**Five-bottle packing arm: product brief**

**Who and why**
- Small bottling firms and labs still pack 50 ml bottles by hand. They buy from our catalogue and set up without a robot engineer.
- We want a six-axis collaborative robot arm, sold complete with its bottle hand and supply lines.

**Targets**
- Payload 5 kg at the tool face, hand included; reach 850 mm from the base axis.
- Joint speed 180°/s. A full turn each way at every joint when used bare; a 90° base sweep with the hand connected.
- Repeats within 0.2 mm at the tool face.
- Complete mass under 25 kg, so one person can place it.
- Foot within a 170 mm circle, cable aside.
- IP54 arm; indoor packing room.

**Bottles**
- 60 g filled; body 31 x 85 mm, cap 22 x 22 mm.
- Five at once, at 42 mm centres. Caps may stand 2.5 mm off their place.
- Free room at the height of the bottles: 35 mm each side of the row's centre line.

**Safety**
- With power lost, the arm holds its load. A trapped person can still push it away.
- With air or current lost, no bottle drops.
- No pinch by the hand over 140 N (ISO/TS 15066).

**Must fit**
- Table: four M8 screws on a 132 mm circle, two 8 mm pins on the same circle.
- Tool face: ISO 9409-1-50-4-M6.
- Our cabinet: 48 V DC, 12.5 A, 24 V outputs, RS-485 and two stop lines; 6 bar air.

**Business**
- 3,000 a year. Works cost at most €7,000 complete.
- We have an assembly hall, a general machine shop and a test bay. Regular suppliers cover printing, sheet metal, welding, forging, castings, plastics, rubber, composites, extrusion, heat treatment, coating, electronics and catalogue drive parts.

---

**What the shoulder has to carry**

The payload alone puts 5 × 9.81 × 0.85 = 42 N m on the shoulder. With the arm's own weight at full stretch I estimate 102 N m. At the far end, the hand's load sits perhaps 140 mm beyond the tool face, so a level hand loads wrist 2 with 5 × 9.81 × 0.222 = 11 N m.

One joint size throughout would be cheapest to tool, but it fails both ways. A wrist-sized joint peaks at 28 N m, below the payload's 42. Shoulder-sized joints in the wrist would add about 7.4 kg near 0.82 m. That is 60 N m more, or 162 N m against a 150 N m peak. So I use two sizes of one design: large for base, shoulder and elbow, small for the three wrists. This keeps the number of tools down, which the cost limit needs.

The links are 425 and 392.25 mm, and the next wrist joint adds 94.65. Stretched out, the tool axis lies 912 mm along the arm from the base axis. The forearm runs 121 mm to the side of the upper tube, so the two can fold past each other.

**One joint, built round a hole**

Each joint has a bought strain wave gear with its own crossed roller bearing, and a frameless motor on a hollow shaft. The ratio is 101. At 180°/s (30 rpm) the motor turns at 3,030 rpm; the large winding is rated for 3,200 and the small for 5,000. Holding 102 N m takes 1.0 N m at the motor, about 9 A of its rated 11. The gear sets the barrel: 110 mm across gives a 116 mm housing, and 70 gives 75.

The large gear is rated at 67 N m, so full stretch with full load exceeds that figure. It stays under the 150 N m peak, but with the hand pointing outward its 111 N m passes the 108 N m I allow as an average. A larger gear would grow three housings and their weight, so the choice stays open until gear life is worked out for the packing cycle.

Power and data must pass every joint. Slip rings would add six wearing parts for only two turns of travel. Instead, two power wires, a bus pair and a stop pair run through a tube on the axis and twist. In a large joint one turn over about 120 mm, with the outer wires 3.25 mm off centre, shortens them by √(120² + 20.4²) − 120 = 1.7 mm; I leave 3 mm of slack. In the small joints the row is 6.7 mm wide in an 8 mm bore, so a 6 mm air hose cannot go inside. Air and valve cable run outside in a bought ball-jointed chain, which limits the joints while it is fitted.

An optical disc on the motor shaft places the joint. The large one has 1,414 lines, so a line is 360/1,414/101 = 0.0025° at the output, or 0.04 mm at 850. A magnet ring on the wire tube tells which motor turn it is. Force is estimated from motor current; torque sensors in six joints would eat into the cost limit.

**Holding, yet letting go**

A brake on the output would need 102 N m; on the motor shaft it needs 1.0. A spring lifts a pin into a six-armed wheel, and a solenoid pushes it clear. The wheel is clamped between dry linings, so a hard push slips it. In the large joint the spring alone gives 130 N × 0.4 × 2 faces × 13.7 mm × 101 = 144 N m. At the lowest lining friction, 0.3, it is 108, just above the 102. So a shim lies under each large spring: 0.5 mm at middling friction, which makes 148 N and 164 N m. The price of a toothed catch is up to 60° of motor turn before it bites: 0.6° at the joint, about 9 mm at 850.

**Castings, tubes and seams**

The housings are T-shaped A356 castings, 9,000 a year of each size. Behind the port's screw ring the large room widens from 88 to 106 mm across, so a fixed steel core could not come out. That rules out pressure die casting; gravity dies with a sand core suit the shape and the volume. Bearing, gear and motor seats are then bored. Lids are moulded ABS with 2 mm walls, parted on their slanted rims.

The upper tube is 6061, 86 mm across with 3 mm walls. With 102 N m over its whole 272 mm it bends by 102,000 × 272 / (69,000 × 674,500) = 0.0006 rad. A 60 mm tube of the same wall would bend three times as much. Tubes are bonded on turned or cast spigots, backed by pins, screws or both.

The gear closes off the inside of each turning seam, so nobody can reach bolts there. Ten hexagon screws stand ready in the fixed face. The flange's keyholes pass over their heads, a short twist meets a dowel, and a spanner tightens them from the side. Ten M4 at an assumed 4 kN each and friction of 0.15 on a 50 mm radius hold 300 N m, twice the joint's peak. An O-ring on the pilot seals, and a rubber ring over a PTFE ring covers the gap.

The base plate is turned from 6061 to 149 mm, with pockets milled in the sloping rim to give the M8 heads flat seats.

**Five bottles at once**

Suction cups on the caps would be lighter, but lose the bottles with the air. I use five 16 mm cylinders with fingers. Bistable valves and a check valve keep their state without current or air.

A bell with a 27.6 mm mouth catches a 22 mm cap from 2.8 mm aside. Two levers with sprung steel strips and silicone sleeves then grip the body, reaching 21 mm beyond the bell. Sliding parallel jaws would need guides stiff enough for fingers over 100 mm long; levers need only pins and slots. The 8 mm stroke opens the sleeves from 30 to 50 mm, and the tips swing out to 31 mm from the row's centre line.

To limit the pinch, a regulator on the valves' sub-base is locked at 2 bar. The cylinder then pulls 0.2 × π × (8² − 4²) = 30 N, 15 per finger. A slot that slants 2.5 in 8 turns this into 48 N across, and the levers leave about 17 N at the bottle before friction. I expect about half to remain, ample for 60 g: two sleeves at 8.5 N carry its 0.6 N at a friction of only 0.035. A further 3 mm of piston travel makes sure the bottle, not the cylinder, ends the stroke.

Beam and rail are sawn from extruded profiles, and yokes from their own extrusion, at 15,000 a year. Dowels set the 42 mm pitch.

**Assembly and service**

Each joint is built and tested alone: motor and gear from one end, then brake, encoders, board and cover plate from the lid side. A large joint's clutch is measured and shimmed before hood and encoders cover it. The arm is joined outward from the base, wires are plugged in, and lids close last. Hand and chain follow. Lid and cover plate come off to reach the board, and set screws free the encoders.

**Check against the brief**

- Payload: met within peak torque, 111 of 150 N m; above the gear's rated torque at full stretch, so gear life is to be tested. A level, fully loaded hand also exceeds the wrist's rated 7.8 N m; packing keeps it near plumb, but the brief's 5 kg has no such condition, so the wrists need a stronger gear, or the buyer must agree to a tilt limit.
- Reach: met, 912 mm. Speed: within both motors' rated speeds; lifting the full load that fast at full stretch, with gear losses, is to be tested.
- Full turns: missed at the elbow, where the wrist meets the shoulder at about 165°, and at the shoulder, where the table is in the way. There are no hard stops, so limits rest on the controller. Neither has a cheap cure, so I ask the buyer: will 165° at the elbow do, and at the shoulder what the table leaves?
- Base sweep with lines: 120° estimated, to be tested with all axes moving.
- Repeatability and IP54: to be tested.
- Mass: met, 21.9 kg estimated. Foot: met, 149 mm, not counting the chain's bracket on the table.
- Bottles: pitch 42 and side room 31 mm, both met. The bell takes a cap 2.8 mm aside, which leaves only 0.3 for errors of arm and hand, so these are to be added up and the offset is to be tested. The station dowel enters each cylinder by only 1 mm, so until it is 22 mm long instead of 20, the clamped screws must keep it in place.
- Power loss: holding is to be tested. At the lowest friction the brake would slip unshimmed at 108 N m; full stretch needs 102, and a hand pointing outward carries the payload about 190 mm further out, for some 9 more. Only the gear's friction could then make up the difference. So no large joint may leave the test bay until its clutch is measured and its shim chosen, from none to 1.3 mm, to slip at no less than 144 N m, against the 111 needed, and, to spare the gear, at no more than the 180 that the highest friction, 0.5, gives unshimmed; how far the linings drift in use is to be tested. Pushing free is to be tested, as gear friction adds to the slip torque: at the most 257 N m together, or 302 N at 850 mm. If that is too hard, the brakes need a release by hand.
- Air or current loss: to be tested for leakage over time.
- Pinch: met by calculation, 109 N. A finger caught at one lever takes the cylinder's whole pull. At the cabinet's 6 bar that would be 90 N: without friction about 212 N at the sleeves' near ends and 326 N between strip and bell stem, both over the limit. The locked regulator holds the hand's air at 2 bar, for 326 × 2/6 = 109 N; the 17 N of grip left before friction is ample for 60 g, but pinch, valves and leakage are to be tested at that pressure.
- Tool face: met, four M6 and a 6 mm pin on a 50 mm circle. Cabinet: voltages, RS-485, stop lines and air fit, but the current isn't shown. It gives 48 × 12.5 = 600 W; the shoulder alone, lifting 102 N m at 180°/s, takes 320 W before losses, so the draw of all joints together has to be worked out. Table: met by the arm, four M8 and two 8 mm pins on 132 mm, missed by the chain, whose end bracket needs two more M5 threads, about 300 mm from the base axis. The brief's table lacks them: will the buyer allow these two?
- Cost: not costed; parts and assembly must be priced against the €7,000 before release. Two joint sizes, current sensing, sawn profiles and a bought chain serve it.
- Not yet in the model: it still lacks the two extra M5 threads in the table, which wait for the buyer's answer, and the 22 mm station dowels.

design.py (build123d, millimetres) builds the pieces and their assembly, and ends with product, the parts list, where each made piece names the folder of its shop programs. Its other words: bodies: what moves as one, the first standing still; joins: how the copies of a body hold; joints: a tree, each at 0 in the pose drawn; stops: copies that meet at the end of a range; loops: pins that close a linkage; couples: gears, screws, belts and cables; springs: their two ends; cables: drawn only; order: each copy with the way it comes from, and how far; show: about six seconds of the product at work; stands: false if it is held, hung or bolted down; mounted: what a wall, door or bench holds; yearly: how many are made in a year; spec: the ratings, loads, sizes and flows of such a product; drives: what moves each axis; tools: tool points with their payload. Part 1 of 4:

FILE: design.py
"""Six-axis collaborative arm, 5 kg at 850 mm, with its energy chain and a row of five grippers."""
import math
from functools import cache
from types import SimpleNamespace

from build123d import *


class Sizes(SimpleNamespace):
    """A set of named sizes."""
    __hash__ = object.__hash__


# ---------------------------------------------------------------- axes and pose
SHOULDER_HEIGHT, UPPER_ARM, FOREARM, WRIST_OFFSET, TOOL_OFFSET = 89.2, 425, 392.25, 109.15, 82.3
BASE_ANGLE, SHOULDER_ANGLE, ELBOW_ANGLE = -55, 20.5, 115
WRIST_1_ANGLE, WRIST_2_ANGLE, WRIST_3_ANGLE = -74, 11, 72.5
TABLE_HEIGHT = 132.7  # the arm is bolted to a table, and the bottles in its hand reach down into a carton

# ---------------------------------------------------------------- the two joint sizes
# A joint's frame: z = 0 on the output face, z toward the lid, x toward the port. Sizes named _r are radii.
LARGE = Sizes(
    name="Large", r=58, port_z=66.2, port_x=69.65, blend=6, rim=8,  # barrel and port
    cut=101.5, slant=23, crown=129, tilt=10.5, edge=8, lean=3, dome_r=None,  # the lid's slanted rim and flat crown
    post_r=50, posts={45: 45, 135: 35, 225: 35, 315: 45}, recess_r=3.4, notched=True,  # lid screws: angle and length of each post, and their recesses
    m=4, seam_r=50, lip=3, groove=4, hub_r=45, keyhole=9, twist=8, seam_screw=12, slide_t=1.5,  # keyhole seam under the flat ring
    wall=4, port_ring=9, web=48, sleeve_r=39.5, bulkhead=73.5, deck=82,  # inside of the casting
    gear_r=55, ring_r=42.5, race_r=44, teeth_r=32, roller=3.5, ball=7, ring_z=6, ring_t=10, race_z=18, brim_t=3.3, seat=40,  # size 25 gear
    ring_screw_r=38.5, ring_screws=16, ring_screw=20, brim_screw_r=51, brim_screws=12, brim_screw=30,  # its screws
    ring_seal_r=34, brim_seal_r=45.5, shield_r=47, shield_t=2.5,  # O-rings and bearing shield
    stator_r=35, gap_r=25.5, rotor_r=20, stack_z=49, stack=18, winding=5, bare=2, lead=1.8, lead_r=29.5, lead_angle=180, lead_slot=(14, 6), lead_bend=7,  # motor 70 x 18
    shaft_r=12.5, end_r=11, cam_r=11.5, bore_r=8.5, bearing_r=18.5, bearing_t=7, inner_ring_r=14.4, preload_t=0.4, seal=4,  # shaft, 6805 bearings, lip seals
    clip_r=12, snap_r=19.1, snap_t=1.5, snap_width=2.3,  # snap rings SW 25 and SB 37 of the locating bearing
    tube_r=8, tube_seat_r=7.5, tube_bore_r=6, steady_r=10.5, steady_flange_r=11.5, disc_r=20, magnet_r=13,  # wire tube, its F6702 bearing, encoders
    pin_r=27, clutch_r=16, wave_t=0.45, wave_width=2.4, wave_turns=3, end_clip_r=10.6, shim=0.5,  # brake, and the clutch's snap ring SW 22
    board_r=46, plate_r=40, stand_r=32, pitch=3.5, wire=2.4, rise_x=43, drop_r=27, drop_room=7, wire_bend=9, arch=8,  # board and wiring
)
SMALL = Sizes(
    name="Small", r=37.5, port_z=46.65, port_x=48, blend=5, rim=6.5,
    cut=75, slant=18, crown=102.5, tilt=7, edge=7, lean=2.5, dome_r=250,
    post_r=30, posts={60: 40, 180: 35, 300: 40}, recess_r=3.2, notched=False,
    m=3, seam_r=31, lip=2.5, groove=3, hub_r=27, keyhole=7, twist=10, seam_screw=8, slide_t=1,
    wall=3.2, port_ring=7, web=34, sleeve_r=28.5, bulkhead=49.5, deck=56,
    gear_r=35, ring_r=25, race_r=26, teeth_r=18, roller=2.3, ball=4, ring_z=4.5, ring_t=6, race_z=11.5, brim_t=2.4, seat=28,  # size 14 gear
    ring_screw_r=22, ring_screws=8, ring_screw=16, brim_screw_r=32, brim_screws=8, brim_screw=25,
    ring_seal_r=19.25, brim_seal_r=27.75, shield_r=29, shield_t=2,
    stator_r=25, gap_r=17.5, rotor_r=13, stack_z=36, stack=8, winding=4, bare=1.6, lead=1.4, lead_r=21, lead_angle=135, lead_slot=(10.5, 5), lead_bend=5.5,  # motor 50 x 8
    shaft_r=8.5, end_r=7.5, cam_r=8, bore_r=6, bearing_r=13, bearing_t=5, inner_ring_r=9.95, preload_t=0.3, seal=3,  # 6803 bearings
    clip_r=8.1, snap_r=13.5, snap_t=1.2, snap_width=1.75,  # SW 17 and SB 26
    tube_r=5.5, tube_seat_r=5, tube_bore_r=4, steady_r=7.5, steady_flange_r=8.25, disc_r=16, magnet_r=10,  # F6700
    pin_r=19.5, clutch_r=11, wave_t=0.2, wave_width=1.8, wave_turns=4, end_clip_r=7.2, shim=0,  # SW 15
    board_r=32, plate_r=29, stand_r=22.5, pitch=2.5, wire=1.8, rise_x=31, drop_r=22, drop_room=3.8, wire_bend=7, arch=6.5,
)
FIT, BOND, PRESS, LEAD_IN = 0.02, 0.03, 0.01, 0.5  # on the radius: pilot play, bond line, interference; chamfer
CLOSE_FIT = 0.005  # on the radius: the gear and the rear bearing in their H6 seats
SPIGOT, INNER_LIP = 4, 1.5  # pilot and labyrinth lip of a seam
SEAL_Z, SEAL_WIDTH, SEAL_DEPTH = -2, 1.3, 0.8  # the pilot's groove squeezes a 1 mm O-ring by a fifth
COLLAR_SCREW_BACK, COLLAR_SCREW_SEAT, COLLAR_SCREW_SUNK, COLLAR_THREAD = 4, 6.5, 0.4, 6  # the screw on the lid side of each port
SEAM_ANGLES = [a for a in range(30, 360, 30) if a != 180]  # five screws each side of the dowel
DOWEL, DOWEL_LENGTH, DOWEL_OUT = 3, 8, 2.3
RING_STRETCH, SLIDE_RING_PLAY, SLIDE_RING_WRAP = 0.9, 0.2, 359  # the stretch is on the radius
LID_WALL, BEAD, BEAD_HEIGHT, GASKET, GASKET_GAP = 2, 1.5, 3.5, 1.5, 1
NOTCH, RECESS_HEIGHT, RECESS_DRAFT = 12, 20, 2
RIB, CAST_FILLET, STATOR_STOP = 8, 2, 1
SQUEEZE = 0.2  # wave springs and grommets are drawn this far into what they press
STAR_Z, STAR_T, STAR_ARMS, STAR_ARM, WASHER_T, LINING_T, WAVE_HEIGHT, CLUTCH_PLAY = 7.3, 1.5, 6, 4, 0.8, 0.8, 3.6, 0.1  # heights count from the deck
WAVE_Z = STAR_Z - LINING_T - WASHER_T - WAVE_HEIGHT
CLUTCH_Z, CLUTCH_TOP = WAVE_Z - WASHER_T, STAR_Z + STAR_T + LINING_T + WASHER_T
HOOD_WALL, HOOD_ROOM, HOOD_GAP, HOOD_EAR, HOOD_EAR_T, HOOD_ANGLES, MOULD_DRAFT = 1, 0.75, 0.5, 7, 1.25, (60, 240), 1  # the hood over clutch and pin
CLIP_T, CLIP_WIDTH, GROOVE_PLAY, SNAP_LAND, SHIELD_RIB, PRELOAD_HEIGHT, PRELOAD_SEAT = 1.2, 1.75, 0.1, 1.8, 2, 1, 2  # round the motor bearings
SHAFT_FLAT = 0.6  # two flats drive the friction washers and the encoder disc
DISC_HUB, DISC_SCREW, LINE_PITCH = 2.5, 3, 0.08  # the disc's hub wall and set screw; both discs have the reader's line pitch
HUB_Z = CLUTCH_TOP + CLIP_T
DISC_Z, DISC_T, MAGNET_Z, MAGNET_T, MAGNET_GAP, BOARD_Z, BOARD_T, PLATE_GAP, PLATE_T = 15, 0.6, 15.5, 3.2, 0.4, 20, 1.6, 10, 1.5
PLATE_Z = BOARD_Z + BOARD_T + PLATE_GAP
STEADY_T, STEADY_FLANGE_T, HUB_SCREW = 4, 0.8, 4  # the bearing that steadies the wire tube, and the encoder ring's set screw
TUBE_TOP = PLATE_Z + PLATE_T + STEADY_FLANGE_T
STAND_ANGLES, STAND_HOLE, STUD_THREAD = (90, 210, 330), 3.2, 7
PIN_GUIDE, PIN_FOOT, COLLAR, COLLAR_T, PIN_STEM, PIN_HEAD, PIN_SPRING, PIN_STROKE = 5, 11, 10, 2.5, 3.5, 5, 4, 3  # brake pin, drawn released
BUSH, BUSH_OUT = 8, 3.5  # its hardened bush stands out of the deck, inside the spring
SPRING_D, SPRING_WIRE, SPRING_COILS, SPRING_FREE = 9.3, 0.45, 3, 9.5  # 0.5 N engaged and 1.1 N released, on 0.06 N of pin and plunger
SOLENOID, SOLENOID_SCREWS = (12, 10, 15), 8
HEADER_DEPTH, PLUG_OUT, PLUG_IN, PLUG_ROOM, READER = 7, 3.5, 4, 7, 4
BRAKE_PITCH, BRAKE_PLUG_X, BRAKE_LOOP = 2, -12, 4.5
BUS_POLES, SIGNAL_PITCH, PAIR, WIRE_GAP = 6, 1.25, 1.4, 0.1  # two power wires, the bus pair and the stop pair
DROP_ANGLE = 307  # the tube's wires arch toward the high side of the lid
GUIDE_WALL, GUIDE_PLAY, GUIDE_GAP, GUIDE_EAR, GUIDE_EAR_ANGLE, GUIDE_NECK = 1.5, 0.1, 0.4, 5, 70, 5  # the wire guide over the tube's mouth
STRAP_WIDTH, STRAP_T, STRAP_HEAD = 2.5, 1, (4.7, 3.6, 5)  # its cable tie
GRIP_LENGTH, GRIP_LIP = 6, 1  # the grommet in the tube's foot
SINK, SINK_R, SINK_ANGLE, SINK_SCREWS, SINK_SCREW, SINK_SEAT, GAP_PAD_T = (15, 36, 19), 35, 135, 13, 20, 15.5, 1.25  # the heat block under a large joint's bridge

# ---------------------------------------------------------------- base, tubes, bend, tool flange
BASE_R, BASE_RIM, BASE_CONE, BASE_BOLT_R, BASE_HOLE, BASE_SEAT, POCKET_R, POCKET_FLARE = 74.5, 15, 19, 66, 8.5, 9, 7.5, 65
BASE_FLOOR, FLOOR_THREAD, FLOOR_DRILLED, BASE_PIN, BASE_PIN_DEPTH = 6, 4, 4.8, 8, 8  # floor, its blind threads and two locating holes
BASE_HEIGHT, INLET, INLET_Z, CABLE = SHOULDER_HEIGHT - LARGE.port_z, 10, 8, 8
TERMINAL, TERMINAL_X, TERMINAL_SCREWS, TERMINAL_FOOT = (12, 32, 10), 22, 25, 3
SADDLE_X, SADDLE_SCREWS, EARTH_AT, LUG_T, LUG_LENGTH = 37, 18, (8, -27), 1, 11  # cable relief and earth point
INLET_DEPTH, CABLE_BED, CABLE_BED_X = 32, 12, (31, 38.5)
UPPER_R, TUBE_FLANGE_T, FLANGE_NECK, FLANGE_BLEND, FORE_R = 43, 4, 7, 2.5, 37.5
TUBE_WALL, TUBE_SPIGOT, UPPER_SPIGOT, SPIGOT_WALL, TUBE_SCREWS = 3, 20, 30, 5, 6
SOCKET_WALL, TUBE_BOND = 2.7, 0.05  # the tubes' ends are bored to this wall, and bonded on their spigots with epoxy
TUBE_PINS = (8, 15)  # two pins clock a tube's end and back its bond
UPPER_LENGTH = UPPER_ARM - 2 * (LARGE.port_x + FLANGE_NECK)
BEND_Y, BEND_Z = LARGE.port_x + SMALL.port_z + SMALL.port_x - WRIST_OFFSET, 68
BEND_ROWS = [(0, BEND_Y, 0, LARGE.r), (4, 48.5, 0.5, 57), (18, 31.5, 6, 53), (39, 14, 21, 47), (63, 3, 42, 42), (84, 0, 61, 38.5), (90, 0, BEND_Z, FORE_R)]  # turn, y, z, radius
BEND_PLUG, BEND_PLUG_HEAD, BEND_PLUG_AT, BEND_PLUG_TILT = 12, 15.5, (0, 14.3, -41.8), 33
END_RING = 8
FORE_LENGTH = FOREARM - SMALL.port_x - END_RING - BEND_Z
TOOL_T = TOOL_OFFSET - SMALL.port_z
ISO_SPIGOT_R, ISO_STEP, ISO_RECESS_R, ISO_RECESS, ISO_SCREW_R, ISO_THREAD, ISO_PIN = 31.5, 6.5, 15.75, 6, 25, 8, 6  # ISO 9409-1-50-4-M6
TOOL_POCKET, TOOL_BOARD_R, TOOL_STAND_R, TOOL_STAND, TOOL_STAND_ANGLES = 22, 25, 18, 5, (0, 120, 240)
SOCKET_Z, SOCKET_FLAT, SOCKET_SEAT = -12, 36.5, 12
TOOL_SCREW_Z, TOOL_SCREW_THREAD, TOOL_LINE, TOOL_LINE_DEPTH = -2.7, 5, (-5.5, -5), 0.3  # the small screw and the fine line beside the socket

# ---------------------------------------------------------------- dress pack
LINK_R, LINK_PITCH, LINK_WIDTH, LINK_WALL, LINK_BALL_R, LINK_SLIT = 21.5, 13.9, 8.4, 4, 3.5, 2.5
LINK_RIM, LINK_WEB, LINK_HUB_R, LINK_NECK_R, LINK_BALL_FLAT = 7, (4, 6.4), 6.5, 1.8, 2.4
LINK_RELIEF, LINK_STOP, LINK_BEND = (2.2, 3.6), (4.4, 7.8), 20  # each ring nests in the one before, until the hub's shoulder stops it at this angle
CHAIN_FLEXES = [range(3, 44, 8), [], range(60, 85, 6), [], [*range(108, 133, 3), 134, 136]]  # the balls at which the three free loops bend
CHAIN_MEETS = [43, None, 84, None, 114]  # the ball at which the lengths that hang from a loop's two holders meet
BAND_WIDTH, BAND_T, EAR, EAR_HOLE, EAR_CORNER, NECK, CLAMP_GAP = 18, 1.5, 13.5, 9, 3, 8, 3
LINER_WIDTH, LINER_T, LINER_SQUEEZE, SPACER = 16, 1.5, 0.3, 7  # the bands' rubber lining takes up a tube 0.3 under size
HOLDER_SEAT, HOLDER_R, HOLDER_T, HOLDER_TIP, HOLDER_FOOT = 40, 26.5, 11, 28, 4
INSERT, INSERT_X = 4, (9, 23)
END_FOOT, END_FOOT_CORNER, END_SCREW_STEP = 33, 16, 13  # an end bracket's foot takes two screws, set diagonally
UPPER_BANDS, FORE_BANDS = [(140, -33), (316, -12)], [(78, 0), (326, 0)]  # along the tube, and round it
TABLE_HOLDER, TABLE_HOLDER_ANGLE = (124, -268), 15  # the chain's fixed end
HAND_HOLDER_Y, HAND_HOLDER_TILT, WRIST_LEAN = 68, 45, 13
CHAIN_WAYS = [  # the chain's lie between one holder and the next; the last is a round loop with an S bend into the hand
    [(117, -230, 33), (119, -199, 55), (138, -177, 81), (170, -158, 93), (202, -135, 88), (220, -103, 82), (221, -64, 77), (208, -28, 77),
     (185, 4, 81), (156, 29, 87), (124, 49, 98), (94, 67, 116), (67, 79, 141), (44, 84, 172), (27, 86, 207)],
    [(1, 91, 278), (-12, 97, 313), (-19, 108, 347), (-26, 117, 383)],
    [(-47, 114, 450), (-52, 97, 484), (-56, 72, 514), (-67, 43, 537), (-91, 15, 549), (-124, -3, 550), (-163, -8, 544), (-199, -2, 532), (-231, 8, 513)],
    [(-287, 12, 455), (-313, 7, 422), (-340, 2, 392), (-369, 5, 362), (-400, 13, 334)],
    [(-457, 16, 298), (-495, 32, 292), (-526, 57, 296), (-561, 88, 306), (-594, 107, 313), (-635, 111, 312), (-665, 97, 293), (-671, 73, 262),
     (-646, 52, 236), (-599, 47, 226), (-578, 46, 218), (-558, 36, 201)],
]

# ---------------------------------------------------------------- hand
# Its frame: z = 0 on the tool face, z toward the finger tips, y along the row. A station's frame starts under the rail.
HAND_ANGLE = 45  # from the tool flange's pin to the row
ADAPTER_T, ADAPTER_WIDTH, ADAPTER_LENGTH, ADAPTER_SCREW_Y = 6, 36, 104, 45
ADAPTER_PILOT, ADAPTER_PIN_DEPTH = 3, 4.5  # the pin's hole is blind, so that it shuts the dowel in
BEAM_WIDTH, BEAM_HEIGHT, BEAM_LENGTH, SIDE_SLOT_Z, CAP_T, CAP_DIMPLE = 22.5, 45, 200, 25, 2, 7
SLOT_MOUTH, SLOT_LIP, SLOT_WIDTH, SLOT_DEPTH = 6.2, 2, 11, 7.5  # slot 6 of profile systems
BEAM_DOWEL, DOWEL_HOLE, DOWEL_HOLE_DEPTH = (8.4, 36), DOWEL + 2 * FIT, 3  # two dowels place the beam on the adapter, and two the rail on the beam
BEAM_CORES = [(0, 13.5, 18.5, 8), (3.75, 27.5, 11, 16)]  # x, z, width, height
RAIL_WIDTH, RAIL_HEIGHT, RAIL_BACK, RAIL_WALL, RAIL_MOUTH, RAIL_SCREW_Y = 40, 9, 3, 2, 29, 63
DOWEL_SLOT = 5  # the rail's second dowel lies in a slot along the row
STATIONS, STATION_PITCH = 5, 42
STATION_Y = [(k - (STATIONS - 1) / 2) * STATION_PITCH for k in range(STATIONS)]
CARRIAGE_T, CARRIAGE_LENGTH, RAIL_NUT_T = 10, 34, 3
CYLINDER_SIDE, CYLINDER_LENGTH, CYLINDER_CAP, CYLINDER_BARREL_R, TIE, ROD_R, ROD_OUT, STROKE = 32, 50, 14, 12, 24, 4, 9, 8
CYLINDER_FLUTE, CYLINDER_FLUTES = 2, 13
CYLINDER_BORE = 16
RESERVE = 3  # the piston's travel that is left when the sleeves lie on the bottle
STATION_PIN, STATION_PIN_LENGTH, CENTRING_DEPTH = 6, 20, 4  # a dowel through each carriage enters the rail and the cylinder's centring hole
NOSE, NOSE_LENGTH, ROD_SEAT = 12, 3, 2  # the cylinder's nose centres the yoke, and its rod the crosshead
YOKE_Z = CARRIAGE_T + CYLINDER_LENGTH
YOKE_FOOT, YOKE_LENGTH, YOKE_DEPTH, YOKE_WINDOW, YOKE_WAIST, YOKE_HEAD, YOKE_BRIDGE, YOKE_WEB = 5, 58, 18, 13, 12, 24, 10, 6.5
PIVOT_X, PIVOT_Z, FINGER_PIN = 8, 53, 3
CROSSHEAD, CROSSHEAD_WEB, CAM_X, CAM_RISE = (34, 12, 12), 11, 14, 2.5
FINGER_T, FINGER_PLAY = 6, 0.3
BLADE_X, BLADE_Z, BLADE_T, BLADE_WIDTH, BLADE_LENGTH, BLADE_SCREWS = 8.5, -20, 2.5, 14, 132, (12, 34)  # the tips reach 21 past the bell, onto the bottle's body
FINGER_BACK, FINGER_TAIL = -2, -42.5 - RESERVE
FINGER_OUTLINE = [(1.5, FINGER_TAIL), (8.5, FINGER_TAIL), (12.5, -32), (12.5, -25), (BLADE_X, -22), (BLADE_X, 32), (FINGER_BACK, 32), (FINGER_BACK, 6), (-3, 2), (-3, -2),
                  (FINGER_BACK, -6), (FINGER_BACK, -18), (2.5, -22), (2.5, -37)]  # about its pivot
SLEEVE_WALL, SLEEVE_LENGTH = 1.5, 63
BELL_R, BELL_LENGTH, BELL_STEM_R, BELL_STEM = 14.5, 56, 5, 30
BELL_BORE_R, BELL_MOUTH_R, BELL_FLARE, BELL_DEPTH, BELL_STUD = 11.5, 13.8, 7, 25, 8  # takes the 22 mm cap of a DIN 168 GL 18 bottle from 2.8 aside
BOTTLE_R, BOTTLE_LENGTH = 15.5, 85
BOTTLE_CAP_R, BOTTLE_CAP, BOTTLE_SHOULDER = 11, 22, 1.5
# The valve terminal's frame lies on the beam's side, in the middle of its slot.
VALVE_Y, MANIFOLD, MANIFOLD_X, MANIFOLD_Z = -10, (20, 32, 16), -32, 5
MANIFOLD_FOOT, MANIFOLD_ARM, MANIFOLD_SCREWS = (4, 56, 14), (16, 6), 44
BANK_AT, BANK_TILT, BANK_BASE, BANK_END = (-45, 0, 2), 17, 8, 8  # the row of valves leans away from the chain
REGULATOR, REGULATOR_AT, HAND_BAR = (12, 20), (-22, 2.5), 2  # its size, its place on the valves' sub-base, clear of the valve screw's key, and its locked pressure
VALVE, VALVE_PITCH, VALVE_PLUG, SILENCER = (6, 18, 20), 6.5, (4.5, 9, 5), (4.5, 6)
HOSE, HOSE_BORE, HOSE_GAP, FITTING, FITTING_SEAT = 4, 2.5, 0.1, 13, 4
OUTLET_X, OUTLET_PITCH, HOSE_TIE_RISE = -36, 6, 16
OUTLET_DEPTH, COLLET_BITE = 6, 0.05  # a push-in collet grips the hose by this much on the radius
HOSE_BEND = 12
HOSE_BOWS = [  # each station's rear and front hose: the run from the tie, the bow's belly, the run into the fitting, and the radius of the bends
    ((13, 0, 12, 12), (34, 0, 11, 12)), ((19, 0, 12, 12), (42, 0, 15, 16)), ((11, 0, 7, 12), (35, 0, 13, 18)),
    ((18, 0, 16, 15), (30, 5, 17, 21)), ((13, 0, 26, 12), (17, 14, 20, 23))]
AIR_INLET, VALVE_LEAD = (6, -29), (4, -38.5)  # size and place on the manifold
AIR_LOOP = [((-25, 72, 25), (0, 0, 1)), ((-32, 53, 44), (-0.4, -1, 0))]  # from the chain's end back to the manifold: places and headings
LEAD_LOOP = [((-48, 63, 31), (0, 0, 1)), ((-49, 50, 44), (0, -1, 0)), ((-51, 24, 37), (0, -1, -0.2))]

# ---------------------------------------------------------------- standards
THREAD_PITCH = {2: 0.4, 3: 0.5, 4: 0.7, 5: 0.8, 6: 1, 8: 1.25}
CLEARANCE = {2: 2.4, 3: 3.4, 4: 4.5, 5: 5.5, 6: 6.6}
CAP_HEAD = {2: (3.8, 1.5), 3: (5.5, 2.5), 4: (7, 3), 5: (8.5, 4), 8: (13, 6)}  # ISO 4762: head, key
HEX_HEAD = {3: (5.5, 2, 0.5), 4: (7, 2.8, 0.8)}  # ISO 4017: across flats, height, washer
SMALL_KEY = {3: 2, 4: 2.5, 5: 3, 6: 4}  # ISO 7380 and ISO 10642
COUNTERSINK = 2.24
UP, DOWN = (Align.CENTER, Align.CENTER, Align.MIN), (Align.CENTER, Align.CENTER, Align.MAX)
CUT, OVER = Mode.SUBTRACT, Rot(180, 0, 0)


# ================================================================ helpers
def polar(radius, angle, z=0):
    return radius * math.cos(math.radians(angle)), radius * math.sin(math.radians(angle)), z


def evenly(count):
    return [(k + 0.5) * 360 / count for k in range(count)]


def frame(origin, x, z):
    return Plane(origin, x_dir=x, z_dir=z).location


def sloped(z, angle):
    """The plane through height z that rises toward +x."""
    return Plane.XY.offset(z).rotated((0, -angle, 0))


def port(j):
    """A housing's port face: z out of it, x toward its dowel."""
    return frame((j.port_x, 0, j.port_z), (0, 0, -1), (1, 0, 0))


def outward(radius, angle, z):
    """A place on a cylinder, with z out of it."""
    return Rot(0, 0, angle) * frame((radius, 0, z), (0, 0, 1), (1, 0, 0))


def radial(radius, z):
    """The places of the screws round a tube's end."""
    return [outward(radius, a + 90, z) for a in evenly(TUBE_SCREWS)]


def tube_pins(radius, end, sense=1, angle=180):
    """The places of the two pins of a tube that ends at this height."""
    return [outward(radius, angle, end + sense * back) for back in TUBE_PINS]


def half_section(points):
    """A sketch through (radius, z) points, to be revolved about z."""
    with BuildSketch(Plane.XZ) as section:
        Polygon(*points, align=None)
    return section.sketch


def ring_section(inner, outer, low, high):
    return half_section([(inner, low), (outer, low), (outer, high), (inner, high)])


def disc_on(plane, radius):
    """The ellipse in a sloped plane that looks like a circle from above."""
    with BuildSketch(plane) as section:
        Ellipse(radius / plane.z_dir.Z, radius)
    return section.sketch


def drilled_depth(m, depth):
    return depth + 3 * THREAD_PITCH[m]


@cache
def blind_hole(d, depth, pilot, drilled):
    """A tapped or reamed hole below z = 0, with its pilot and the drill's point."""
    with BuildPart() as hole:
        revolve(half_section([(0, 0), (0, -drilled - 0.18 * pilot), (pilot / 2, -drilled), (pilot / 2, -depth), (d / 2, -depth), (d / 2, 0)]), Axis.Z)
    return hole.part


def tapped(m, depth):
    return blind_hole(m, depth, m - THREAD_PITCH[m], drilled_depth(m, depth))


def reamed(d, depth):
    return blind_hole(d, depth, d - 0.2, depth + 1)


def seam_thread(j):
    return j.port_ring + 2


@cache
def seam_holes(j):
    """Lead-in, ten threads and the dowel hole of a seam's fixed face."""
    with BuildPart() as holes:
        Cone(j.hub_r, j.hub_r + LEAD_IN, LEAD_IN, align=DOWN)
        with Locations(*[polar(j.seam_r, a) for a in SEAM_ANGLES]):
            add(tapped(j.m, seam_thread(j)))
        with Locations((j.seam_r, 0)):
            add(reamed(DOWEL - 2 * PRESS, DOWEL_LENGTH - DOWEL_OUT))
    return holes.part


@cache
def keyholes(j):
    """Ten keyholes and the dowel's slot, whose end stops the twist."""
    with BuildPart() as holes:
        with BuildSketch():
            for angle, width in [(0, CLEARANCE[DOWEL]), *[(a, CLEARANCE[j.m]) for a in SEAM_ANGLES]]:
                SlotArc(Edge.make_circle(j.seam_r, start_angle=angle, end_angle=angle + j.twist), width)
            with Locations(*[polar(j.seam_r, a + j.twist) for a in SEAM_ANGLES]):
                Circle(j.keyhole / 2)
        extrude(amount=j.lip)
    return holes.part


def seam_profile(j):
    """Pilot, lip and spanner groove of a seam's keyhole side."""
    pilot = j.hub_r - FIT
    return [(pilot - LEAD_IN, -SPIGOT), (pilot, LEAD_IN - SPIGOT), (pilot, 0), (j.r, 0), (j.r, j.lip), (j.hub_r, j.lip), (j.hub_r, j.lip + j.groove), (j.gear_r - 0.3, j.lip + j.groove)]


def seal_groove(j):
    """The O-ring's groove in a seam's pilot: floor, rim and both flanks"""
    return j.hub_r - SEAL_DEPTH, j.hub_r, SEAL_Z - SEAL_WIDTH / 2, SEAL_Z + SEAL_WIDTH / 2


# ================================================================ joint: housing and lid
@cache
def housing_skin(j):
    """Barrel and port with their blend, before the ends are cut."""
    with BuildPart() as skin:
        with Locations((0, 0, -10)):
            Cylinder(j.r, j.crown + 30, align=UP, rotation=(0, 0, 180))
        with Locations(port(j)):
            Cone(j.r - 1, j.r, j.port_x, align=DOWN)
        fillet(skin.edges().filter_by(GeomType.BSPLINE), j.blend)
    return skin.part


@cache
def housing_room(j):
    """The cored room under the lid, round the motor sleeve and out through the port"""
    with BuildPart() as room:
        with BuildSketch(Plane(port(j)).offset(-j.port_ring)):
            Circle(j.r - j.wall - 1)
            with Locations((j.port_z - j.web, 0)):
                Rectangle(j.r, 2 * j.r, align=(Align.MIN, Align.CENTER), mode=CUT)
        extrude(amount=j.port_ring - j.port_x)
        with Locations(port(j)):
            Cylinder(j.hub_r - 1, j.port_x, align=DOWN)
        Cylinder(j.r, j.web, align=UP, rotation=(0, 0, 180), mode=CUT)
        with BuildSketch(Plane.XZ.rotated((0, 0, 180))) as well:
            with Locations((0, j.web)):
                Rectangle(j.r - j.wall, j.crown + 15 - j.web, align=Align.MIN)
            fillet(well.vertices().sort_by(Axis((0, 0, 0), (1, -1, 0)))[-1], CAST_FILLET)
        revolve(axis=Axis.Z)
        with BuildSketch(Plane.XY.offset(j.web)) as sleeve:  # motor sleeve, and a rib under each lid post
            Circle(j.sleeve_r)
            for angle in j.posts:
                Rectangle(j.r - j.wall / 2, RIB, rotation=angle, align=(Align.MIN, Align.CENTER))
            fillet(sleeve.vertices().filter_by(lambda v: abs(v.Y) > 1 and math.hypot(v.X, v.Y) < j.sleeve_r + 1), CAST_FILLET)
        extrude(amount=j.deck - j.web, mode=CUT)
        with Locations((0, 0, j.web)):
            Cone(j.sleeve_r + CAST_FILLET, j.sleeve_r - 1, CAST_FILLET + 1, align=UP, mode=CUT)
    return room.part


def housing_bores(j):
    """Radius and floor of the seats for gear, shield, stator, windings, bearing and shaft"""
    return [(j.gear_r + CLOSE_FIT, j.seat), (j.shield_r, j.seat + j.shield_t), (j.stator_r + BOND, j.stack_z + j.stack),
            (j.stator_r - STATOR_STOP, j.bulkhead), (j.bearing_r + CLOSE_FIT, rear_bearing_z(j) + j.bearing_t + PRELOAD_HEIGHT), (j.bearing_r - PRELOAD_SEAT, j.deck)]


def housing_mouths(j):
    """Radius and height of the lead-ins for gear, shield, stator and bearing"""
    radii, floors = zip(*housing_bores(j))
    return [(radii[0], j.rim), *[(radii[k], floors[k - 1]) for k in (1, 2, 4)]]


def rear_bearing_z(j):
    """The rear bearing slides in its seat, against a wave washer."""
    return j.bulkhead - LEAD_IN


def collar_screw(j):
    return Pos(j.port_x - COLLAR_SCREW_BACK, 0, j.port_z + j.r - COLLAR_SCREW_SUNK)


def lead_slot(j):
    """The motor's plug passes the deck here"""
    with BuildSketch(Plane.XY.offset(j.deck)) as slot:
        with Locations(polar(j.lead_r, j.lead_angle)):
            SlotOverall(*j.lead_slot, rotation=j.lead_angle + 90)
    return slot.sketch


SINK_PLACE, SINK_THREAD = Rot(0, 0, SINK_ANGLE) * Pos(SINK_R, 0, LARGE.deck), SINK_SCREW - SINK_SEAT + 1


def sink_screws(z=0, block=SINK_PLACE):
    return [block * Pos(0, side * SINK_SCREWS / 2, z) for side in (-1, 1)]


def make_housing(j):
    with BuildPart() as housing:
        add(housing_skin(j))
        split(bisect_by=sloped(j.cut, j.slant), keep=Keep.BOTTOM)
        split(bisect_by=Plane.XY.offset(j.rim))
        add(housing_room(j), mode=CUT)
        for radius, floor in housing_bores(j):
            Cylinder(radius, floor, align=UP, mode=CUT)
        for radius, z in housing_mouths(j):
            with Locations((0, 0, z)):
                Cone(radius + LEAD_IN, radius, LEAD_IN, align=UP, mode=CUT)
        with Locations(*[polar(j.brim_screw_r, a, j.seat) for a in evenly(j.brim_screws)]):
            add(tapped(j.m, brim_thread(j)), rotation=(180, 0, 0), mode=CUT)
        with Locations(port(j)):
            Cylinder(j.hub_r, SPIGOT + LEAD_IN, align=DOWN, mode=CUT)
            add(seam_holes(j), mode=CUT)
        with Locations(*[polar(j.post_r, a, j.deck) for a in j.posts]):
            add(tapped(3, STUD_THREAD), mode=CUT)
        for place, d in deck_holes(j):
            with Locations(place):
                Cylinder(d / 2, j.deck - j.bulkhead, align=DOWN, mode=CUT)
        extrude(lead_slot(j), amount=j.bulkhead - j.deck, mode=CUT)
        if j is LARGE:
            with Locations(*sink_screws()):
                add(tapped(3, SINK_THREAD), mode=CUT)
        with Locations(collar_screw(j)):
            Cylinder(COLLAR_SCREW_SEAT / 2, 2, align=UP, mode=CUT)
            add(tapped(3, COLLAR_THREAD), mode=CUT)
    return housing.part


def brim_thread(j):
    return j.race_z + j.brim_screw - j.seat + 1.5


def deck_holes(j):
    """Threads for standoffs and hood, and the seat of the brake pin's bush"""
    return [*[(polar(j.stand_r, a, j.deck), 3) for a in STAND_ANGLES + HOOD_ANGLES], ((0, -j.pin_r, j.deck), BUSH - 3 * PRESS)]


@cache
def lid_dome(j, inset=0):
    with BuildPart() as dome:
        loft([disc_on(sloped(j.cut + GASKET_GAP, j.slant), j.r - inset), disc_on(sloped(j.crown - inset, j.tilt), j.r - j.lean - inset)], ruled=True)
        if j.dome_r:
            with Locations(sloped(j.crown, j.tilt).offset(-j.dome_r)):
                Sphere(j.dome_r - inset, rotation=(90, 0, 0), mode=Mode.INTERSECT)
        fillet(dome.faces().filter_by(GeomType.SPHERE if j.dome_r else GeomType.PLANE).sort_by(Axis.Z)[-1].edges(), j.edge - inset)
    return dome.part


@cache
def lid_recesses(j, wall=0):
    """The screws sit in notches in a large lid's edge, and in round wells in a small lid."""
    with BuildPart() as recesses:
        for angle, post in j.posts.items():
            seat, radius = j.deck + post + LID_WALL - wall, j.recess_r + wall
            if j.notched:
                with BuildSketch(Plane.XY.offset(seat)), Locations(polar(j.post_r + NOTCH / 2, angle)):
                    SlotCenterToCenter(NOTCH, 2 * radius, rotation=angle)
                extrude(amount=RECESS_HEIGHT, taper=-RECESS_DRAFT)
            else:
                with Locations(polar(j.post_r, angle, seat)):
                    Cone(radius, radius + RECESS_HEIGHT * math.tan(math.radians(RECESS_DRAFT)), RECESS_HEIGHT, align=UP)
    return recesses.part


@cache
def lid_skin(j):
    with BuildPart() as skin:
        add(lid_dome(j))
        loft([disc_on(sloped(j.cut + GASKET_GAP + rise, j.slant), j.r + out) for rise, out in ((0, BEAD), (BEAD_HEIGHT - 1, BEAD), (BEAD_HEIGHT + 1, -1.6))], ruled=True)
        add(lid_recesses(j), mode=CUT)
    return skin.part


def make_lid(j):
    with BuildPart() as lid:
        add(lid_skin(j))
        add(lid_dome(j, LID_WALL) - lid_recesses(j, LID_WALL), mode=CUT)
        with Locations(*[polar(j.post_r, angle, j.deck + post) for angle, post in j.posts.items()]):
            Cylinder(CLEARANCE[3] / 2, LID_WALL, align=UP, mode=CUT)
    return lid.part


def make_gasket(j):
    stretch = 1 / math.cos(math.radians(j.slant))
    with BuildPart() as gasket:
        with BuildSketch():
            Ellipse((j.r + 0.5) * stretch, j.r + 0.5)
            Ellipse((j.r - 3) * stretch, j.r - 3, mode=CUT)
        extrude(amount=GASKET)
    return gasket.part


# ================================================================ joint: turned pieces
def flange_profile(j):
    """Outside and bore of the output flange, each from the output side inward."""
    top, seal_z = j.lip + j.groove + INNER_LIP, j.ring_z - j.seal
    pilot, seal_r = j.ring_r + FIT, j.end_r + j.seal
    return ([*seam_profile(j), (j.gear_r - 0.3, top)],
            [(j.tube_seat_r, -SPIGOT), (j.tube_seat_r, seal_z - 0.5), (j.end_r + 1, seal_z - 0.5), (j.end_r + 1, seal_z), (seal_r, seal_z), (seal_r, j.ring_z - 0.3),
             (seal_r + 0.3, j.ring_z), (pilot, j.ring_z), (pilot, top - LEAD_IN), (pilot + LEAD_IN, top)])


def turned(profile):
    outside, bore = profile
    return half_section([*outside, *bore[::-1]])


def ring_screw_z(j):
    return j.m + 1.3 - SPIGOT


def make_output_flange(j):
    with BuildPart() as flange:
        revolve(turned(flange_profile(j)), Axis.Z)
        revolve(ring_section(*seal_groove(j)), Axis.Z, mode=CUT)
        add(keyholes(j), mode=CUT)
        with Locations(*[polar(j.ring_screw_r, a, ring_screw_z(j)) for a in evenly(j.ring_screws)]):
            Cylinder(CLEARANCE[j.m] / 2, j.ring_z, align=UP, mode=CUT)
            Cylinder(CAP_HEAD[j.m][0] / 2 + 0.25, 2 * j.m, align=DOWN, mode=CUT)
    return flange.part


def snap_ring_z(j):
    return j.seat + j.shield_t - SNAP_LAND - j.snap_t


def front_bearing_z(j):
    """The front bearing locates the shaft: each of its rings lies between a shoulder and a snap ring."""
    return snap_ring_z(j) - j.bearing_t


def shield_seal_z(j):
    """The shoulder against which the seal is pressed from the gear's side."""
    return front_bearing_z(j) - SHIELD_RIB


def shield_profile(j):
    """Its rim is pressed into the housing, so that the front bearing runs true to the gear's seat."""
    top, step, shoulder = j.seat + j.shield_t, front_bearing_z(j), shield_seal_z(j)
    hub, rim, seal_r, end = j.bearing_r + 2.5, j.shield_r + 1.5 * PRESS, j.shaft_r + j.seal, shoulder - j.seal - LEAD_IN
    return ([(hub - 1, end), (hub, end + 1), (hub, j.seat), (rim, j.seat), (rim, top - LEAD_IN), (rim - LEAD_IN, top)],
            [(seal_r + LEAD_IN, end), (seal_r, end + LEAD_IN), (seal_r, shoulder), (seal_r - 0.6, shoulder), (seal_r - 0.6, step),
             (j.bearing_r, step), (j.bearing_r, top - LEAD_IN), (j.bearing_r + LEAD_IN, top)])


def snap_groove(j):
    return j.bearing_r - 1, j.snap_r, snap_ring_z(j), snap_ring_z(j) + j.snap_t + GROOVE_PLAY


def make_bearing_shield(j):
    with BuildPart() as shield:
        revolve(turned(shield_profile(j)), Axis.Z)
        revolve(ring_section(*snap_groove(j)), Axis.Z, mode=CUT)
    return shield.part


def cam_top(j):
    return j.ring_z + j.ring_t + 2


def clip_groove(j):
    return j.clip_r, j.shaft_r + 1, front_bearing_z(j) - CLIP_T - GROOVE_PLAY, front_bearing_z(j)


def clutch_groove(j):
    """Its upper flank sets the height of the clutch spring, and of the encoder disc."""
    return j.end_clip_r, j.end_r + 1, CLUTCH_TOP + j.deck - GROOVE_PLAY, HUB_Z + j.deck


def shaft_profile(j):
    """Seal land, cam seat, bearing seat, collar, rotor seat, bearing seat and clutch land."""
    nose, tail, rotor_z, clutch = j.ring_z - j.seal, j.deck + DISC_Z, j.stack_z - 2, j.deck + CLUTCH_Z
    cam, journal, shoulder, rotor, rotor_top = j.cam_r + 1.5 * PRESS, j.shaft_r + PRESS / 2, j.inner_ring_r - 0.1, j.rotor_r - FIT, j.stack_z + j.stack + 2.5
    return ([(j.end_r - LEAD_IN, nose), (j.end_r, nose + LEAD_IN), (j.end_r, j.ring_z + 0.3), (cam, j.ring_z + 1), (cam, cam_top(j)), (journal - 0.2, cam_top(j)), (journal, cam_top(j) + LEAD_IN),
             (journal, snap_ring_z(j)), (shoulder, snap_ring_z(j)), (shoulder, rotor_z - 2), (j.rotor_r + 1.5, rotor_z - 2), (j.rotor_r + 1.5, rotor_z),
             (rotor, rotor_z), (rotor, rotor_top - LEAD_IN), (rotor - LEAD_IN, rotor_top), (shoulder, rotor_top), (shoulder, rear_bearing_z(j)), (journal, rear_bearing_z(j)),
             (journal, clutch - LEAD_IN), (journal - 0.2, clutch), (j.end_r, clutch), (j.end_r, tail - 0.4), (j.end_r - 0.4, tail)],
            [(j.bore_r, nose), (j.bore_r, tail)])


def make_motor_shaft(j):
    with BuildPart() as shaft:
        revolve(turned(shaft_profile(j)), Axis.Z)
        revolve(ring_section(*clip_groove(j)), Axis.Z, mode=CUT)
        revolve(ring_section(*clutch_groove(j)), Axis.Z, mode=CUT)
        with Locations((0, 0, j.deck + CLUTCH_Z)), PolarLocations(j.end_r - SHAFT_FLAT, 2):
            Box(j.end_r, j.end_r, DISC_Z, align=(Align.MIN, Align.CENTER, Align.MIN), mode=CUT)
    return shaft.part


def wire_tube_profile(j):
    """Its foot is bonded in the output flange; its neck takes the encoder ring and runs in the cover plate's bearing."""
    foot, neck, top, seat, journal = j.ring_z - j.seal - 0.5, j.deck + MAGNET_Z, j.deck + TUBE_TOP, j.tube_seat_r - FIT, j.tube_seat_r - PRESS / 2
    return ([(seat - 0.2, -SPIGOT), (seat, LEAD_IN - SPIGOT), (seat, foot), (j.tube_r, foot), (j.tube_r, neck), (journal, neck), (journal, top - LEAD_IN), (journal - 0.3, top)],
            [(j.tube_bore_r + 0.3, -SPIGOT), (j.tube_bore_r, 0.3 - SPIGOT), (j.tube_bore_r, top - 0.3), (j.tube_bore_r + 0.3, top)])


def make_wire_tube(j):
    with BuildPart() as tube:
        revolve(turned(wire_tube_profile(j)), Axis.Z)
    return tube.part


def slide_ring_sizes(j):
    """Inner radius, outer radius, width."""
    return j.gear_r - 0.3, j.gear_r - 0.3 + j.slide_t, j.rim - j.lip - 2 * SLIDE_RING_PLAY


def make_slide_ring(j):
    inner, outer, width = slide_ring_sizes(j)
    with BuildPart() as ring:
        revolve(ring_section(inner, outer, 0, width), Axis.Z, SLIDE_RING_WRAP)
    return ring.part


def flat_ring_bore(j):
    return slide_ring_sizes(j)[1] - RING_STRETCH


def make_flat_ring(j):
    """Drawn unstretched; on the slide ring it grows by its stretch"""
    with BuildPart() as ring:
        revolve(ring_section(flat_ring_bore(j), j.r - 0.3, 0, j.rim - j.lip), Axis.Z)
    return ring.part


# ================================================================ joint: brake, board and plate
def star_tip(j):
    return j.pin_r - PIN_STEM / 2 - 0.5


def make_star_wheel(j):
    with BuildPart() as star:
        with BuildSketch() as outline:
            Circle(j.clutch_r + 1.5)
            with PolarLocations(0, STAR_ARMS):
                Rectangle(star_tip(j), STAR_ARM, align=(Align.MIN, Align.CENTER))
            fillet(outline.vertices(), 1)
            Circle(j.end_r + CLUTCH_PLAY, mode=CUT)
        extrude(amount=STAR_T)
    return star.part


def make_friction_washer(j):
    with BuildPart() as washer:
        with BuildSketch() as bore:
            Circle(j.end_r + CLUTCH_PLAY)
            Rectangle(2 * (j.end_r - SHAFT_FLAT) + 0.15, 2 * j.clutch_r, mode=Mode.INTERSECT)
        Cylinder(j.clutch_r, WASHER_T, align=UP)
        extrude(bore.sketch, amount=WASHER_T, mode=CUT)
    return washer.part


@cache
def hood_dome(j, wall=0):
    """The room in which star wheel and pin move, grown by a wall."""
    height, foot = CLUTCH_TOP + HOOD_GAP + wall, HOOD_ROOM + wall + CLUTCH_TOP * math.tan(math.radians(MOULD_DRAFT))
    with BuildPart() as dome:
        with BuildSketch() as outline:
            with Locations(Rot(0, 0, -90)):
                Circle(star_tip(j) + foot)
            with Locations(Pos(0, -j.pin_r) * Rot(0, 0, 90)):
                Circle(COLLAR / 2 + foot)
            fillet(outline.vertices(), 2 * HOOD_WALL - wall)
        extrude(amount=height, taper=MOULD_DRAFT)
        fillet(dome.faces().sort_by(Axis.Z)[-1].edges(), HOOD_WALL / 2 + wall)
    return dome.part


def hood_holes(j):
    """Place, diameter and top of the holes for the disc's hub, the pin's stem and two screws."""
    roof = CLUTCH_TOP + HOOD_GAP + HOOD_WALL
    return [((0, 0), 2 * (j.end_r + DISC_HUB + HOOD_GAP), roof), ((0, -j.pin_r), PIN_STEM + 2 * HOOD_GAP, roof), *[(polar(j.stand_r, a), STAND_HOLE, HOOD_EAR_T) for a in HOOD_ANGLES]]


def make_clutch_hood(j):
    """It stands on the deck, and keeps the dust of clutch and pin from the encoders and the board."""
    with BuildPart() as hood:
        add(hood_dome(j, HOOD_WALL))
        with BuildSketch():
            SlotCenterToCenter(2 * j.stand_r, HOOD_EAR, rotation=HOOD_ANGLES[0])
        extrude(amount=HOOD_EAR_T)
        add(hood_dome(j), mode=CUT)
        for place, d, top in hood_holes(j):
            with Locations(place):
                Cylinder(d / 2, top, align=UP, mode=CUT)
    return hood.part


def brake_pin_profile():
    guide, top = PIN_GUIDE / 2 - FIT, COLLAR_T + PIN_HEAD
    return ([(guide - 0.3, -PIN_FOOT), (guide, 0.3 - PIN_FOOT), (guide, 0), (COLLAR / 2, 0), (COLLAR / 2, COLLAR_T), (PIN_STEM / 2, COLLAR_T), (PIN_STEM / 2, top)], [(0, -PIN_FOOT), (0, top)])


def make_brake_pin():
    with BuildPart() as pin:
        revolve(turned(brake_pin_profile()), Axis.Z)
    return pin.part


def bush_length(j):
    return j.deck + BUSH_OUT - j.bulkhead


def make_brake_bush(j):
    with BuildPart() as bush:
        revolve(ring_section(PIN_GUIDE / 2, BUSH / 2, 0, bush_length(j)), Axis.Z)
        chamfer(bush.edges().filter_by(GeomType.CIRCLE).group_by(SortBy.RADIUS)[-1], LEAD_IN)
    return bush.part


def make_brake_spring():
    return make_washer(SPRING_D / 2 - SPRING_WIRE, SPRING_D / 2, PIN_SPRING)


def make_drive_board(j):
    with BuildPart() as board:
        with BuildSketch() as outline:
            Circle(j.board_r)
            with Locations((0, SOLENOID[1] / 2 + 1 - j.pin_r)):
                Rectangle(SOLENOID[0] + 2, j.r, align=(Align.CENTER, Align.MAX), mode=CUT)
            with Locations((j.rise_x - 3, 0)):
                Rectangle(j.r, 5 * j.wire, align=(Align.MIN, Align.CENTER), mode=CUT)
            if j.post_r < j.board_r:
                with Locations(*[polar(j.post_r, a) for a in j.posts]):
                    Circle(4, mode=CUT)
            with PolarLocations(lead_rise(j) - j.lead, 1, j.lead_angle):  # a flat lets the motor's leads by
                Rectangle(j.r, j.r, align=(Align.MIN, Align.CENTER), mode=CUT)
            fillet(outline.vertices(), 1)
            Circle(j.tube_seat_r + 1, mode=CUT)
            with Locations(*[polar(j.stand_r, a) for a in STAND_ANGLES]):
                Circle(STAND_HOLE / 2, mode=CUT)
        extrude(amount=BOARD_T)
    return board.part


def make_cover_plate(j):
    """It carries the solenoid, the wire tube's bearing and the wire guide, and is cut away over both bus plugs."""
    plug = plug_size(BUS_POLES, j.pitch)[0]
    with BuildPart() as plate:
        with BuildSketch() as outline:
            Circle(j.plate_r)
            with Locations((sockets(j)["port"].position.X - 2, 0)):
                Rectangle(j.r, plug + PLUG_ROOM, align=(Align.MIN, Align.CENTER), mode=CUT)
            with PolarLocations(j.drop_r - plug / 2 - 1.5, 1, DROP_ANGLE):
                Rectangle(j.r, plug + j.drop_room, align=(Align.MIN, Align.CENTER), mode=CUT)
            if j.post_r < j.board_r:
                with Locations(*[polar(j.post_r, a) for a in j.posts]):
                    Circle(4.5, mode=CUT)
            fillet(outline.vertices(), 1)
            Circle(j.steady_r + FIT, mode=CUT)
            for inward in (5.2, 9.7):  # cooling slots
                for start in (55, 145):
                    SlotArc(Edge.make_circle(j.stand_r - inward, start_angle=start, end_angle=start + 70), 2, mode=CUT)
            with Locations(*[polar(j.stand_r, a) for a in STAND_ANGLES]):
                Circle(STAND_HOLE / 2, mode=CUT)
            with Locations(*solenoid_screws(j)):
                Circle(CLEARANCE[2] / 2, mode=CUT)
            with Locations(guide_screw(j, DROP_ANGLE)):
                Circle(1, mode=CUT)
        extrude(amount=PLATE_T)
    return plate.part


def bus_wires(d):
    """The bus pair, 48 V, 0 V and the stop pair, as they lie side by side."""
    return PAIR, d, d, PAIR


def row_width(sizes, gap=WIRE_GAP):
    return sum(sizes) + gap * (len(sizes) - 1)


def guide_r(j):
    return j.steady_flange_r + GUIDE_PLAY + GUIDE_WALL


def guide_screw(j, turn=0, z=0):
    return polar(guide_r(j) + GUIDE_EAR / 2, turn + GUIDE_EAR_ANGLE, z)


def tongue_z(j):
    """The underside of the tongue on which the wires lie, above the cover plate."""
    return HEADER_DEPTH + PLUG_OUT + j.arch - j.wire / 2 - PLATE_GAP - PLATE_T - GUIDE_WALL

def make_wire_guide(j):
    """A cap centred on the tube's bearing: its round lip keeps the wires off the tube's mouth, and they are tied to its tongue."""
    throat, outer, recess = j.tube_bore_r - GUIDE_PLAY, guide_r(j), STEADY_FLANGE_T + GUIDE_GAP
    low, tip, width = tongue_z(j), outer + GUIDE_NECK + GUIDE_WALL, row_width(bus_wires(j.wire))
    with BuildPart() as guide:
        revolve(ring_section(throat, outer, 0, recess + GUIDE_WALL), Axis.Z)
        with BuildSketch():
            SlotArc(Edge.make_line(polar(outer, GUIDE_EAR_ANGLE), guide_screw(j)), GUIDE_EAR)
        extrude(amount=GUIDE_WALL)
        Cylinder(outer - GUIDE_WALL, recess, align=UP, mode=CUT)
        fillet(guide.edges().filter_by(GeomType.CIRCLE).filter_by(lambda edge: math.isclose(edge.radius, throat)), 0.4 * GUIDE_WALL)
        with BuildSketch(Plane.XZ) as tongue:
            Polygon((outer - GUIDE_WALL, 0), (outer, 0), (outer, low), (tip, low), (tip, low + GUIDE_WALL), (outer - GUIDE_WALL, low + GUIDE_WALL), align=None)
            fillet(tongue.vertices().group_by(Axis.Y)[-1], GUIDE_WALL / 2)
        extrude(amount=width / 2 + STRAP_T, both=True)
        with Locations((outer + GUIDE_NECK / 2, 0, low)), GridLocations(1, width + STRAP_T, 1, 2):  # two notches keep the tie on
            Box(GUIDE_NECK, STRAP_T, GUIDE_WALL, align=UP, mode=CUT)
        with Locations(guide_screw(j)):
            Hole(CLEARANCE[2] / 2)
    return guide.part


def make_heat_block():
    """It leads the bridge's heat from the board's underside into the deck."""
    with BuildPart() as block:
        Box(*SINK, align=UP)
        with Locations(*sink_screws(SINK[2], Pos())):
            CounterBoreHole(CLEARANCE[3] / 2, CAP_HEAD[3][0] / 2 + 0.25, SINK[2] - SINK_SEAT)
    return block.part


def solenoid_screws(j, z=0):
    return [(side * SOLENOID_SCREWS / 2, -j.pin_r, z) for side in (-1, 1)]


def lead_rise(j):
    """The radius at which the motor's leads pass the board's edge."""
    return j.board_r + 0.5


def plug_size(poles, pitch, more=0):
    """Width and height; a bus plug has a row of two power poles and a row of four fine ones, so that it passes through the wire tube."""
    across, rows = (2, 2) if poles == BUS_POLES else (poles, 1)
    return across * pitch + 1 + more, rows * pitch + 1 + more


def socket_size(poles, pitch):
    return plug_size(poles, pitch, 0.6)


def sockets(j):
    """The mouths of a drive board's four sockets, all on its top; x is the way that the wires leave."""
    top = Pos(Z=j.deck + BOARD_Z + BOARD_T)
    return {"port": top * Pos(j.rise_x - j.wire_bend - PLUG_OUT - 0.5, 0, socket_size(BUS_POLES, j.pitch)[1] / 2),
            "tube": top * Rot(0, 0, DROP_ANGLE) * Pos(j.drop_r, 0, HEADER_DEPTH) * Rot(0, -90, 0),
            "motor": top * Rot(0, 0, j.lead_angle) * Pos(lead_rise(j) - j.lead_bend - PLUG_OUT, 0, socket_size(3, j.pitch)[1] / 2),
            "brake": top * Pos(BRAKE_PLUG_X, HEADER_DEPTH + 2 - j.plate_r, socket_size(2, BRAKE_PITCH)[1] / 2) * Rot(0, 0, -90)}


def readers(j):
    """Where the motor's and the output's reader hang under the board."""
    return Pos(0, j.disc_r - READER / 2, j.deck + BOARD_Z), Pos(0, j.magnet_r - 1.5, j.deck + BOARD_Z)


# ================================================================ joint: bought units
def make_flexspline(j):
    brim, cup = j.seat - j.brim_t, j.teeth_r - 0.1
    with BuildPart() as hat:
        revolve(half_section([(cup - 0.7, j.ring_z + 1), (cup, j.ring_z + 1), (cup, cam_top(j)), (cup - 0.2, cam_top(j) + 1), (cup - 0.2, brim + 1), (j.race_r + 0.2, brim + 1),
                              (j.race_r + 0.2, brim), (j.gear_r, brim), (j.gear_r, j.seat - LEAD_IN), (j.gear_r - LEAD_IN, j.seat), (j.race_r + 0.2, j.seat), (j.race_r + 0.2, brim + 1.5), (cup - 0.7, brim + 1.5)]), Axis.Z)
        revolve(ring_section(j.brim_seal_r - 0.7, j.brim_seal_r + 0.7, j.seat - 0.8, j.seat), Axis.Z, mode=CUT)
        with Locations(*[polar(j.brim_screw_r, a) for a in evenly(j.brim_screws)]):
            Cylinder(CLEARANCE[j.m] / 2, j.seat, align=UP, mode=CUT)
    return hat.part


def make_outer_race(j):
    inner, top = j.race_r + 0.2, j.seat - j.brim_t
    middle = (j.race_z + top) / 2
    with BuildPart() as race:
        revolve(half_section([(inner, j.race_z), (j.gear_r, j.race_z), (j.gear_r, top), (inner, top), (inner, middle + j.roller - 0.15), (j.race_r + j.roller + 0.05, middle), (inner, middle - j.roller + 0.15)]), Axis.Z)
        with Locations(*[polar(j.brim_screw_r, a) for a in evenly(j.brim_screws)]):
            Cylinder(CLEARANCE[j.m] / 2, j.seat, align=UP, mode=CUT)
    return race.part


def make_inner_race(j):
    """The output bearing's inner ring; its crossed rollers are drawn as one ridge."""
    low, top = j.ring_z + j.ring_t, j.seat - j.brim_t
    middle = (j.race_z + top) / 2
    with BuildPart() as race:
        revolve(half_section([(j.teeth_r + 0.8, low), (j.race_r, low), (j.race_r, middle - j.roller), (j.race_r + j.roller, middle), (j.race_r, middle + j.roller), (j.race_r, top), (j.teeth_r + 0.8, top)]), Axis.Z)
        with Locations(*[polar(j.ring_screw_r, a, low) for a in evenly(j.ring_screws)]):
            Cylinder(j.m / 2, 8, align=UP, mode=CUT)
    return race.part


def make_toothed_ring(j):
    with BuildPart() as ring:
        revolve(ring_section(j.teeth_r, j.ring_r, j.ring_z, j.ring_z + j.ring_t), Axis.Z)
        chamfer(ring.edges().group_by(Axis.Z)[0].sort_by(SortBy.LENGTH)[-1], LEAD_IN)
        revolve(ring_section(j.ring_seal_r - 0.7, j.ring_seal_r + 0.7, j.ring_z, j.ring_z + 0.8), Axis.Z, mode=CUT)
        with Locations(*[polar(j.ring_screw_r, a) for a in evenly(j.ring_screws)]):
            Cylinder(CLEARANCE[j.m] / 2, j.seat, align=UP, mode=CUT)
    return ring.part


def make_wave_generator(j):
    """Cam, balls and thin outer ring."""
    outer, low, high = j.teeth_r - 0.85, j.ring_z + 1, j.ring_z + j.ring_t
    track = outer - 0.6 - j.ball / 2
    cam = track - j.ball / 2 + 0.3
    with BuildPart() as generator:
        revolve(half_section([(j.cam_r, low), (cam, low), (cam, high), (j.cam_r + 3, high), (j.cam_r + 3, cam_top(j)), (j.cam_r + 0.2, cam_top(j)), (j.cam_r, cam_top(j) - 0.2)]), Axis.Z)
        revolve(ring_section(outer - 0.9, outer, low, high), Axis.Z)
        with Locations(*[Rot(0, 0, a) * Pos(track, 0, (low + high) / 2) for a in evenly(15)]):
            Sphere(j.ball / 2, rotation=(0, 0, 90))
    return generator.part


def make_stator(j):
    """Lamination stack with 18 coils."""
    with BuildPart() as stator:
        revolve(ring_section(j.gap_r + 1.3, j.stator_r - j.bare, -j.winding, j.stack + j.winding), Axis.Z)
        chamfer(stator.edges().filter_by(GeomType.CIRCLE), 0.3 * j.winding)
        with PolarLocations(j.gap_r, 18):
            Box(j.stator_r, 1, 4 * j.stack, mode=CUT)
        revolve(ring_section(j.gap_r, j.stator_r, 0, j.stack), Axis.Z)
    return stator.part


def make_rotor(j):
    """Steel ring with 20 magnets."""
    outer = j.gap_r - 0.6
    with BuildPart() as rotor:
        revolve(ring_section(j.rotor_r, outer, -2, j.stack + 2), Axis.Z)
        chamfer(rotor.edges().filter_by(GeomType.CIRCLE).group_by(SortBy.RADIUS)[0], 0.3)
        with PolarLocations(outer, 20):
            Box(4, 0.5, 4 * j.stack, mode=CUT)
    return rotor.part


def ball_track(j, play=0):
    """A bearing's row of balls, drawn as one ridge."""
    middle, half = j.bearing_t / 2, j.bearing_t / 6 + play
    return ring_section(j.inner_ring_r - 0.5, j.inner_ring_r + 0.6 + play, middle - half, middle + half)


def make_bearing_inner(j):
    with BuildPart() as ring:
        revolve(ring_section(j.shaft_r, j.inner_ring_r, 0, j.bearing_t), Axis.Z)
        chamfer(ring.edges().filter_by(GeomType.CIRCLE).group_by(SortBy.RADIUS)[0], 0.3)
        revolve(ball_track(j), Axis.Z)
    return ring.part


def make_bearing_outer(j):
    with BuildPart() as ring:
        revolve(ring_section(j.inner_ring_r + 0.03, j.bearing_r, 0, j.bearing_t), Axis.Z)
        chamfer(ring.edges().filter_by(GeomType.CIRCLE).group_by(SortBy.RADIUS)[-1], 0.3)
        revolve(ball_track(j, 0.03), Axis.Z, mode=CUT)
    return ring.part


def steady_inside(j, play=0):
    """The inner ring of the wire tube's bearing, with its balls drawn as one ridge."""
    land, crest, low, high = j.tube_seat_r + 1 + play, j.tube_seat_r + 1.5 + play, -2.7 - play, play - 1.3
    return half_section([(j.tube_seat_r, -STEADY_T), (land, -STEADY_T), (land, low), (crest, low), (crest, high), (land, high), (land, 0), (j.tube_seat_r, 0)])


def make_tube_bearing_inner(j):
    with BuildPart() as ring:
        revolve(steady_inside(j), Axis.Z)
        chamfer(ring.edges().filter_by(GeomType.CIRCLE).group_by(SortBy.RADIUS)[0], 0.2)
    return ring.part


def make_tube_bearing_outer(j):
    with BuildPart() as ring:
        Cylinder(j.steady_r, STEADY_T, align=DOWN)
        Cylinder(j.steady_flange_r, STEADY_FLANGE_T, align=DOWN)
        Hole(j.tube_seat_r)
        revolve(steady_inside(j, 0.03), Axis.Z, mode=CUT)
    return ring.part


def make_lip_seal(shaft_r, size):
    outer, high = shaft_r + size, size - 0.2
    with BuildPart() as seal:
        revolve(half_section([(shaft_r + 0.5, 0), (outer, 0), (outer, high), (outer - 0.8, high), (outer - 0.8, 0.8), (shaft_r + 1.3, 0.8), (shaft_r + 1, high - 0.4), (shaft_r, high - 0.4), (shaft_r, high - 1)]), Axis.Z)
    return seal.part
